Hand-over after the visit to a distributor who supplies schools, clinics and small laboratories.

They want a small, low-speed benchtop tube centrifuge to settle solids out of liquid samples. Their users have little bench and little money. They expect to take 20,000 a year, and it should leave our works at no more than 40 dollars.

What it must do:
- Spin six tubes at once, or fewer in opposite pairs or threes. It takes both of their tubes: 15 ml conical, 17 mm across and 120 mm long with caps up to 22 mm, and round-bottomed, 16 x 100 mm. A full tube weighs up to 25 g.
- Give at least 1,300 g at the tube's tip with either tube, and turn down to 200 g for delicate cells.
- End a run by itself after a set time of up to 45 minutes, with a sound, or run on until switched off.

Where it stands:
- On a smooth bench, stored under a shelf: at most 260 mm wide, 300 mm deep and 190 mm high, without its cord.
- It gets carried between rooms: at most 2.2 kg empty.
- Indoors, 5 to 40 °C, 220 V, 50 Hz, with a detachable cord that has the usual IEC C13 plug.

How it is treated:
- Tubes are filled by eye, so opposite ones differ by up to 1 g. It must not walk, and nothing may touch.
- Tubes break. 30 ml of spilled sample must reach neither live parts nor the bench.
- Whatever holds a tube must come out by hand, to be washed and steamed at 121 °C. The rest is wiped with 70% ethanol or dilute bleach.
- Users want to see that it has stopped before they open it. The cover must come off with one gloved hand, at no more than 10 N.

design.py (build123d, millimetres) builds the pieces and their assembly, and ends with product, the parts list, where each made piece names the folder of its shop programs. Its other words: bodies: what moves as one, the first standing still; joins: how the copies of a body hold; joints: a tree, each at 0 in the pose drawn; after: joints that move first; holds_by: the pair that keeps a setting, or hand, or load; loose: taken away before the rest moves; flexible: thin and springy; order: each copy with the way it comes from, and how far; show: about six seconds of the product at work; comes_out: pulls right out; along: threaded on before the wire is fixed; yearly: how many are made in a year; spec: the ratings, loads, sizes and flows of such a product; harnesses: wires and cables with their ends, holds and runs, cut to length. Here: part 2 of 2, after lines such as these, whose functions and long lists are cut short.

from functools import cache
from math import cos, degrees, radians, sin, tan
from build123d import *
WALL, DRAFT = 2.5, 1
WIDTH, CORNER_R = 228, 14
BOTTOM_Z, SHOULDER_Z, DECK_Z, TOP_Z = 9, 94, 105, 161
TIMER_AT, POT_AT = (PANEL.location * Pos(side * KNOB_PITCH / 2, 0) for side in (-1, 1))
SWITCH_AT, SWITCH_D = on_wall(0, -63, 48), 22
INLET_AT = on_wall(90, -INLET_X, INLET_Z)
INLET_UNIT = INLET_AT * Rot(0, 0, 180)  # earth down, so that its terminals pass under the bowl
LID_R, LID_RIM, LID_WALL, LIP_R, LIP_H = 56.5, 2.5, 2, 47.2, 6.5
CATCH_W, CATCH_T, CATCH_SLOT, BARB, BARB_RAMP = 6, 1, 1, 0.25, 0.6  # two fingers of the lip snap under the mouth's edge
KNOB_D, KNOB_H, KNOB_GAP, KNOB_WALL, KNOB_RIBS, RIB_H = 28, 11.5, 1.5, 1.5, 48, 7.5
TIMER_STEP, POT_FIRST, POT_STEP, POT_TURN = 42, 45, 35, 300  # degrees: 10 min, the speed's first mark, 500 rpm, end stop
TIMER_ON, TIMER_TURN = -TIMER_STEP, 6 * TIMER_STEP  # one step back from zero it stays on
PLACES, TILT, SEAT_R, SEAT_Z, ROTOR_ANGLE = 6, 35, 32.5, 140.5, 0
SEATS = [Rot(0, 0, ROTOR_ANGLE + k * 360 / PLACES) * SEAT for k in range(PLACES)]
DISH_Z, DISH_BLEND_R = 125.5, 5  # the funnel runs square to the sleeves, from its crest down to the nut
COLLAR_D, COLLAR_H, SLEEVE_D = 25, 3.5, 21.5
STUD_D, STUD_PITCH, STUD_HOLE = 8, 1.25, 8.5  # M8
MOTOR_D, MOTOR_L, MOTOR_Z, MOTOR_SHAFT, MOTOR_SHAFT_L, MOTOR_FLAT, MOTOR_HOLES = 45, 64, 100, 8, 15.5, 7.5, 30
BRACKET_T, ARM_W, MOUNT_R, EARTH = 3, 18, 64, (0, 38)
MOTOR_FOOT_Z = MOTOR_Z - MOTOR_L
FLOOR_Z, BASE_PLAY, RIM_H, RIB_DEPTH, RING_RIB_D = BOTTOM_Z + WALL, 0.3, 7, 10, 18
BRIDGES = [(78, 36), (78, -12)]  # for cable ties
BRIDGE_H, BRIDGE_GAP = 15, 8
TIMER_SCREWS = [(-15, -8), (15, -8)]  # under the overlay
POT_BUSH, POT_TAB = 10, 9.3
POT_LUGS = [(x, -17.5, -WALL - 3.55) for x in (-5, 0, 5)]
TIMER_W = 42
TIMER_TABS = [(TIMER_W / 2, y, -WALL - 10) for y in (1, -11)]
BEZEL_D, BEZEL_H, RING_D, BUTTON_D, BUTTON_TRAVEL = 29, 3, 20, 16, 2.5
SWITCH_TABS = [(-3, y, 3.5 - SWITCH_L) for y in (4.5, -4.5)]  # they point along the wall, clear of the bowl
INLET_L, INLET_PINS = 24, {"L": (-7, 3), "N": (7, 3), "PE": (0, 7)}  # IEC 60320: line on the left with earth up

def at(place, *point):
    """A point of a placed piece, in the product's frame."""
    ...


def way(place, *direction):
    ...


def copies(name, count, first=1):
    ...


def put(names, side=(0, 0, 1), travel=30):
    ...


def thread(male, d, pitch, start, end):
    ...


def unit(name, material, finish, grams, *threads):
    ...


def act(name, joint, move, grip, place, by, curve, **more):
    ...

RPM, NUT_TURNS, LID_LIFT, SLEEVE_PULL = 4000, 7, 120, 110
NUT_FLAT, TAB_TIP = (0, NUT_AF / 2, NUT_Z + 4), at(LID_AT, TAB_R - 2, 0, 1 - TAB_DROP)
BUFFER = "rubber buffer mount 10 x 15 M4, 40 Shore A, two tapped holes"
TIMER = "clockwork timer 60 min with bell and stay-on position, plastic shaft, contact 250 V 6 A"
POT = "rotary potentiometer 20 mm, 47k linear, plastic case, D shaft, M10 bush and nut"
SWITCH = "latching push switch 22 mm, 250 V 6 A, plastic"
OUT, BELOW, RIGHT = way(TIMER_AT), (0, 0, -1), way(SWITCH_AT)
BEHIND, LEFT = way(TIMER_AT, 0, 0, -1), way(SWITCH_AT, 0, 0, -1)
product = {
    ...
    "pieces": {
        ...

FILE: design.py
        "Buffer rubber": {**unit(BUFFER, "rubber, 40 shore a", "black", 0.9), "flexible": True},
        "Buffer upper plate": unit(BUFFER, "zinc steel", "zinc steel", 1.2, thread(False, 4, 0.7, (0, 0, 0), (0, 0, 4.7))),
        "Timer": unit(TIMER, "pa6", "black plastic", 65, *[thread(False, 3, 0.5, (x, y, -WALL), (x, y, -WALL - 7)) for x, y in TIMER_SCREWS]),
        "Timer shaft": unit(TIMER, "acetal", "white plastic", 0.7),
        "Potentiometer": unit(POT, "pa6", "black plastic", 5, thread(True, POT_BUSH, 0.75, (0, 0, 1 - WALL), (0, 0, 7 - WALL))),
        "Potentiometer shaft": unit(POT, "pa6", "black plastic", 0.6),
        "Potentiometer nut": unit(POT, "pa6", "black plastic", 0.3, thread(False, POT_BUSH, 0.75, (0, 0, 0), (0, 0, 3))),
        "Switch": unit(SWITCH, "pa6", "black plastic", 12, thread(True, SWITCH_D, 1, (0, 0, 0), (0, 0, -10))),
        "Switch ring": unit(SWITCH, "ABS", "chrome", 0.3),
        "Switch button": unit(SWITCH, "PC", "white plastic", 1),
        "Switch nut": unit(SWITCH, "pa6", "black plastic", 0.6, thread(False, SWITCH_D, 1, (0, 0, 0), (0, 0, 3))),
        "Inlet": unit("IEC appliance inlet C14, 10 A, with fuse, snap-in, 3 mm panel", "pa6", "black plastic", 17),  # a 5 x 20 fuse, T 2 A, lies in its drawer; fuse and detachable cord aren't drawn
        "Foot bolt": {"bought": "ISO4017 M4x10"},
        "Foot nut": {"bought": "ISO4032 M4"},  # with thread lock
        "Case screw": {"bought": "TAPPING 3.5x16"},
        "Board screw": {"bought": "TAPPING 2.9x6.5"},
        "Buffer screw": {"bought": "ISO7045 M4x6"},  # with thread lock
        "Bracket screw": {"bought": "ISO7045 M4x8"},
        "Earth stud": {"bought": "ISO7045 M4x14"},
        "Earth nut": {"bought": "ISO4032 M4"},
        "Timer screw": {"bought": "ISO10642 M3x8"},
        "Set screw": {"bought": "ISO4026 M4x5"},  # with thread lock
        "Lock washer": unit("spring lock washer M4, DIN 127 B, 4.1 x 7.6 x 0.9", "zinc steel", "zinc steel", 0.19),
        "Rotor nut": {"bought": "DIN1587 M8", "material": "stainless steel 316", "finish": "stainless steel"},
        "Rotor washer": {"bought": "ISO7089 M8", "material": "stainless steel 316", "finish": "stainless steel"},
    },
    "bodies": {
        "frame": ["Base-1"],  # motor and bracket count as frame, though they float on the buffers
        "rotor": ["Motor shaft-1", "Hub-1", "Set screw-1", "Rotor-1", "Rotor bush-1", "Rotor washer-1", *copies("Sleeve", PLACES - 1, 2), *copies("Cushion", PLACES - 1, 2)],
        "nut": ["Rotor nut-1"],
        "sleeve": ["Sleeve-1", "Cushion-1"],  # all six lift out alike, but only this one has a joint
        "lid": ["Lid-1"],
        "timer knob": ["Timer shaft-1", "Timer knob-1"],
        "speed knob": ["Potentiometer shaft-1", "Speed knob-1"],
        "button": ["Switch button-1"],
    },
    "joins": [
        *[[f"Foot-{k}", f"Foot bolt-{k}", "overmould"] for k in range(1, 5)],
        *[[f"Cushion-{k}", f"Sleeve-{k}", "press"] for k in range(1, PLACES + 1)],
        *[[name, "Rotor-1", "rests"] for name in copies("Sleeve", PLACES - 1, 2)],
        ["Rotor-1", "Rotor bush-1", "overmould"],
        ["Overlay-1", "Housing-1", "glue"],
        ["Bowl seal-1", "Housing-1", "glue"],
        ["Inlet-1", "Base-1", "snap"],
        ["Timer knob-1", "Timer shaft-1", "press"],
        ["Speed knob-1", "Potentiometer shaft-1", "press"],
    ],
    "joints": [
        {"name": "spin", "type": "hinge", "on": "frame", "moves": "rotor", "at": [0, 0, MOTOR_Z], "axis": [0, 0, 1]},  # anticlockwise from above: a rotor that slips on its cone winds the nut tighter
        {"name": "lid", "type": "slide", "on": "frame", "moves": "lid", "at": [0, 0, TOP_Z], "axis": [0, 0, 1], "range": [0, LID_LIFT], "loose": True, "holds_by": ["Lid-1", "Housing-1"]},  # it also turns freely in the mouth
        {"name": "nut", "type": "screw", "on": "rotor", "moves": "nut", "at": [0, 0, DISH_Z], "axis": [0, 0, 1], "pitch": STUD_PITCH, "range": [0, NUT_TURNS * 360], "comes_out": True, "after": {"lid": LID_LIFT}},
        {"name": "sleeve", "type": "slide", "on": "rotor", "moves": "sleeve", "at": at(SEATS[0]), "axis": way(SEATS[0]), "range": [0, SLEEVE_PULL], "loose": True, "after": {"lid": LID_LIFT}},
        {"name": "power", "type": "slide", "on": "frame", "moves": "button", "at": at(SWITCH_AT), "axis": LEFT, "range": [0, BUTTON_TRAVEL], "holds_by": ["Switch button-1", "Switch-1"]},
        {"name": "time", "type": "hinge", "on": "frame", "moves": "timer knob", "at": at(TIMER_AT), "axis": BEHIND, "range": [TIMER_ON, TIMER_TURN], "holds_by": "load"},  # the clockwork runs it back to 0; at TIMER_ON its cam holds it
        {"name": "speed", "type": "hinge", "on": "frame", "moves": "speed knob", "at": at(POT_AT), "axis": BEHIND, "range": [0, POT_TURN], "holds_by": ["Potentiometer shaft-1", "Potentiometer-1"]},
    ],
    "order": [
        put("Base-1"),
        *[step for k in range(1, 5) for step in ({"group": f"foot {k}", "steps": [put(f"Foot bolt-{k}"), put(f"Foot-{k}", BELOW)]}, put(f"@foot {k}", BELOW))],
        put(copies("Foot nut", 4)),
        put("Inlet-1", way(INLET_AT), 40),
        put("Speed board-1"),
        put(copies("Board screw", 4)),
        {"group": "drive", "steps": [
            put(["Motor-1", "Motor shaft-1"]),
            put("Bracket-1", BELOW),
            put(copies("Lock washer", 2), BELOW),
            put(copies("Bracket screw", 2), BELOW),
            put("Earth stud-1", BELOW),
            put("Earth nut-1"),
            put("Hub-1"),
            put("Set screw-1", (1, 0, 0), 10),
        ]},
        *[put([f"Buffer {part}-{k}" for part in ("lower plate", "rubber", "upper plate")]) for k in (1, 2, 3)],
        put(copies("Buffer screw", 3), BELOW),
        put("@drive", travel=80),
        put(copies("Lock washer", 3, 3)),
        put(copies("Bracket screw", 3, 3)),
        put("Lock washer-6"),  # over the earth wire's ring
        put("Earth nut-2"),
        put("Bowl-1", travel=130),
        {"group": "rotor", "steps": [put("Rotor bush-1"), put("Rotor-1", travel=60)]},
        put("@rotor", travel=60),
        put("Rotor washer-1"),
        put("Rotor nut-1"),
        {"group": "top", "steps": [
            put("Housing-1"),
            put("Bowl seal-1", BELOW, 100),
            put(["Timer-1", "Timer shaft-1"], BEHIND),
            put(copies("Timer screw", 2), OUT),
            put(["Potentiometer-1", "Potentiometer shaft-1"], BEHIND),
            put("Potentiometer nut-1", OUT),
            put("Overlay-1", OUT),
            put(["Timer knob-1", "Speed knob-1"], OUT),
            put(["Switch-1", "Switch ring-1", "Switch button-1"], RIGHT, 40),
            put("Switch nut-1", LEFT, 35),
        ]},
        put("@top", travel=150),
        put(copies("Case screw", 4), BELOW, 100),
        *[step for k, seat in enumerate(SEATS, 1) for step in (put(f"Sleeve-{k}", way(seat), 130), put(f"Cushion-{k}", way(seat), 130))],
        put("Lid-1"),
    ],
    "harnesses": [
        {"name": "Mains", "after": "Bracket screw-5",
         "ends": {"inlet": {"on": "Inlet-1", "by": "spade 6.3", "at": at(INLET_UNIT, 0, 5, -INLET_L - 4), "out": way(INLET_UNIT, 0, 0, -1), "pins": {pin: at(INLET_UNIT, x, y, -INLET_L - 4) for pin, (x, y) in INLET_PINS.items()}},
                  "board": {"board": "Speed board-1", "ref": "J1"},
                  "earth": {"on": "Earth stud-1", "by": "ring M4", "at": [*EARTH, MOTOR_FOOT_Z + 3.2], "out": [1, 0, 0], "row": [0, 0, 1]}},
         "holds": {f"tie{k}": {"tie": "Base-1", "at": [x, y, FLOOR_Z + BRIDGE_H + 2.3], "along": [0, -1, 0]} for k, (x, y) in enumerate(BRIDGES, 1)},
         "runs": [["inlet", 41, "tie1", 50, "tie2", 95, [74, -48, 30], [55, -60, 37], "board"], ["tie1", 95, [60, 16, 33], "earth"]],
         "wires": [["L", "inlet.L", "board.1", "AWG20 brown", 0.3], ["N", "inlet.N", "board.3", "AWG20 blue", 0.3], ["PE", "inlet.PE", "earth.1", "0.75 mm2 green-yellow"]]},
        {"name": "Motor leads", "after": "Bracket screw-5",
         "ends": {"motor": {"on": "Motor-1", "by": "lead", "at": [0, -MOTOR_D / 2, MOTOR_FOOT_Z + 12], "out": [0, -1, 0], "row": [1, 0, 0], "pitch": 4},
                  "board": {"board": "Speed board-1", "ref": "J3"}},
         "runs": [["motor", 72, "board"]],
         "wires": [["+24V", "board.1", "motor.2", "AWG22 red", 1.6], ["M-", "board.2", "motor.1", "AWG22 black", 1.6]]},
        {"name": "Controls", "after": "Switch nut-1",
         "ends": {"board": {"board": "Speed board-1", "ref": "J2", "after": "Switch nut-1"},  # plugged while the housing lies in front of the base
                  "switch": {"on": "Switch-1", "by": "spade 4.8", "at": at(SWITCH_AT, -4, 0, SWITCH_TABS[0][2]), "out": [0, -1, 0], "pins": {str(k): at(SWITCH_AT, x - 1, y, z) for k, (x, y, z) in enumerate(SWITCH_TABS, 1)}},
                  "timer": {"on": "Timer-1", "by": "spade 4.8", "at": at(TIMER_AT, TIMER_W / 2 + 4, -5, -WALL - 10), "out": [1, 0, 0], "pins": {str(k): at(TIMER_AT, x + 4, y, z) for k, (x, y, z) in enumerate(TIMER_TABS, 1)}}},
         "holds": {"anchor": {"by": "glue", "on": "Housing-1", "at": at(POT_AT, 17, -10, -WALL - 2.5), "along": way(POT_AT, 0, 1, 0)},
                   "corner": {"by": "glue", "on": "Housing-1", "at": [90, -108.3, 50], "along": [1, 0, 0]},
                   "fork": {"at": [70, -116, 58], "along": [-1, 0, 0]}},
         "runs": [{"via": ["board", 220, [15, -121, 15], [-25, -121, 15], [-25, -133, 15], [62, -133, 16], "anchor"], "cover": "sleeve"},  # long enough to lift the housing off and lay it in front
                  ["anchor", 21, "fork"], ["fork", 24, "corner", 37, "switch"], ["fork", 55, "timer"]],
         "wires": [["L", "board.4", "switch.1", "AWG22 brown", 0.3], ["L_ON", "switch.2", "timer.1", "AWG22 brown", 0.3], ["L_SW", "timer.2", "board.1", "AWG22 brown", 0.3]]},
        {"name": "Speed lead", "after": "Switch nut-1",
         "ends": {"board": {"board": "Speed board-1", "ref": "J4", "after": "Switch nut-1"},
                  "pot": {"on": "Potentiometer-1", "by": "solder", "at": at(POT_AT, *POT_LUGS[1]), "out": way(POT_AT, 0, -1, -1), "pins": {str(k): at(POT_AT, *lug) for k, lug in enumerate(POT_LUGS, 1)}}},
         "holds": {"anchor": {"by": "glue", "on": "Housing-1", "at": at(POT_AT, -26, -20, -WALL - 2), "along": [1, 0, 0]}},
         "runs": [{"via": ["board", 210, [-18, -120, 22], [-36, -124, 22], [-30, -134, 23], [12, -134, 24], "anchor"], "cover": "sleeve"}, ["anchor", 33, "pot"]],
         "wires": [["POT_LOW", "board.1", "pot.1", "AWG26 yellow", 0.01], ["WIPER", "board.2", "pot.2", "AWG26 white", 0.01], ["POT_HIGH", "board.3", "pot.3", "AWG26 orange", 0.01]]},
    ],
    "show": [
        {"move": {"lid": LID_LIFT / 2}, "seconds": 0.7},
        {"move": {"spin": 120}, "seconds": 0.7},
        {"move": {"lid": 0}, "seconds": 0.6},
        {"move": {"power": BUTTON_TRAVEL}, "seconds": 0.3},
        {"move": {"time": 160}, "seconds": 0.6},
        {"move": {"speed": 280, "spin": 480}, "seconds": 0.8},
        {"move": {"spin": 2880, "time": 120}, "seconds": 2.5, "steady": True},
    ],
    "spec": {
        "size": [231, 265, 172],  # over button, knobs and inlet
        "grams": 1700, "volts": 220, "watts": 40, "rpm": RPM, "rcf": 1600,
        "mates": [["Sleeve-1", "16x100 hole"], ["Sleeve-2", "tube 15 hole"]],
        "wetted": ["Sleeve-1", "Cushion-1", "Rotor-1", "Rotor nut-1", "Rotor washer-1", "Lid-1", "Housing-1", "Bowl-1", "Bowl seal-1"], "meets": ["water", "ethanol", "bleach"], "range_c": [5, 40],  # wetted only by spills and cleaning
        "acts": [
            act("seat the suction feet", None, None, "Housing-1", (0, -WIDTH / 2 + 10, DECK_Z), ["suction"], [[0, 0], [1, 15], [2, 35]], mate="bench"),
            act("lift the lid", "lid", (0, LID_LIFT), "Lid-1", TAB_TIP, [["Lid-1", "Housing-1"]], [[0, 0.3], [BARB_RAMP, 5], [1, 2], [5, 1.5], [LIP_H, 0.3], [LID_LIFT, 0.3]]),
            act("turn the rotor to a place", "spin", (0, 360 / PLACES), "Rotor nut-1", NUT_FLAT, ["motor brushes and bearings"], [[0, 12], [5, 8], [60, 8]]),
            act("tube into hole", None, None, "Sleeve-1", at(SEATS[0], 0, 0, COLLAR_H), [], [[0, -0.1], [94, -0.1], [95, 12]], mate="16x100"),
            act("put the lid on", "lid", (LID_LIFT, 0), "Lid-1", TAB_TIP, [["Lid-1", "Housing-1"]], [[LID_LIFT, -0.3], [LIP_H, -0.3], [4.5, 3], [1, 1.5], [0, -0.3]]),
            act("key press", "power", (0, BUTTON_TRAVEL), "Switch button-1", at(SWITCH_AT, 0, 0, BEZEL_H + 0.5), ["the bought switch's spring and latch"], [[0, 2], [2, 5], [2.2, 4], [BUTTON_TRAVEL, 6]]),
            act("wind the timer", "time", (0, TIMER_TURN), "Timer knob-1", at(TIMER_AT, 0, KNOB_D / 2, KNOB_GAP + RIB_H - 1), ["the bought timer's spring and cam"], [[0, 100], [15, 180], [30, 130], [TIMER_TURN, 250]]),
            act("set the timer to stay on", "time", (0, TIMER_ON), "Timer knob-1", at(TIMER_AT, 0, KNOB_D / 2, KNOB_GAP + RIB_H - 1), ["the bought timer's cam"], [[0, 60], [-20, 150], [TIMER_ON, 60]]),
            act("set the speed", "speed", (0, POT_TURN), "Speed knob-1", at(POT_AT, 0, KNOB_D / 2, KNOB_GAP + RIB_H - 1), ["the bought potentiometer's wiper and grease"], [[0, 15], [5, 12], [POT_TURN, 12]]),
            act("tube from hole", None, None, "Sleeve-1", at(SEATS[0], 0, 0, COLLAR_H), [], [[0, 0.3], [95, 0.25]], mate="16x100"),
            act("pull a sleeve to wash it", "sleeve", (0, SLEEVE_PULL), "Sleeve-1", at(SEATS[0], 0, COLLAR_D / 2, COLLAR_H / 2), [], [[0, 0.12], [SLEEVE_PULL, 0.1]]),
            act("tighten the rotor nut", "nut", (NUT_TURNS * 360, 0), "Rotor nut-1", NUT_FLAT, [["Rotor nut-1", "Rotor washer-1"]], [[NUT_TURNS * 360, 5], [40, 5], [0, 3000]], hold="Rotor-1"),  # with a 13 mm socket
        ],
    },
}
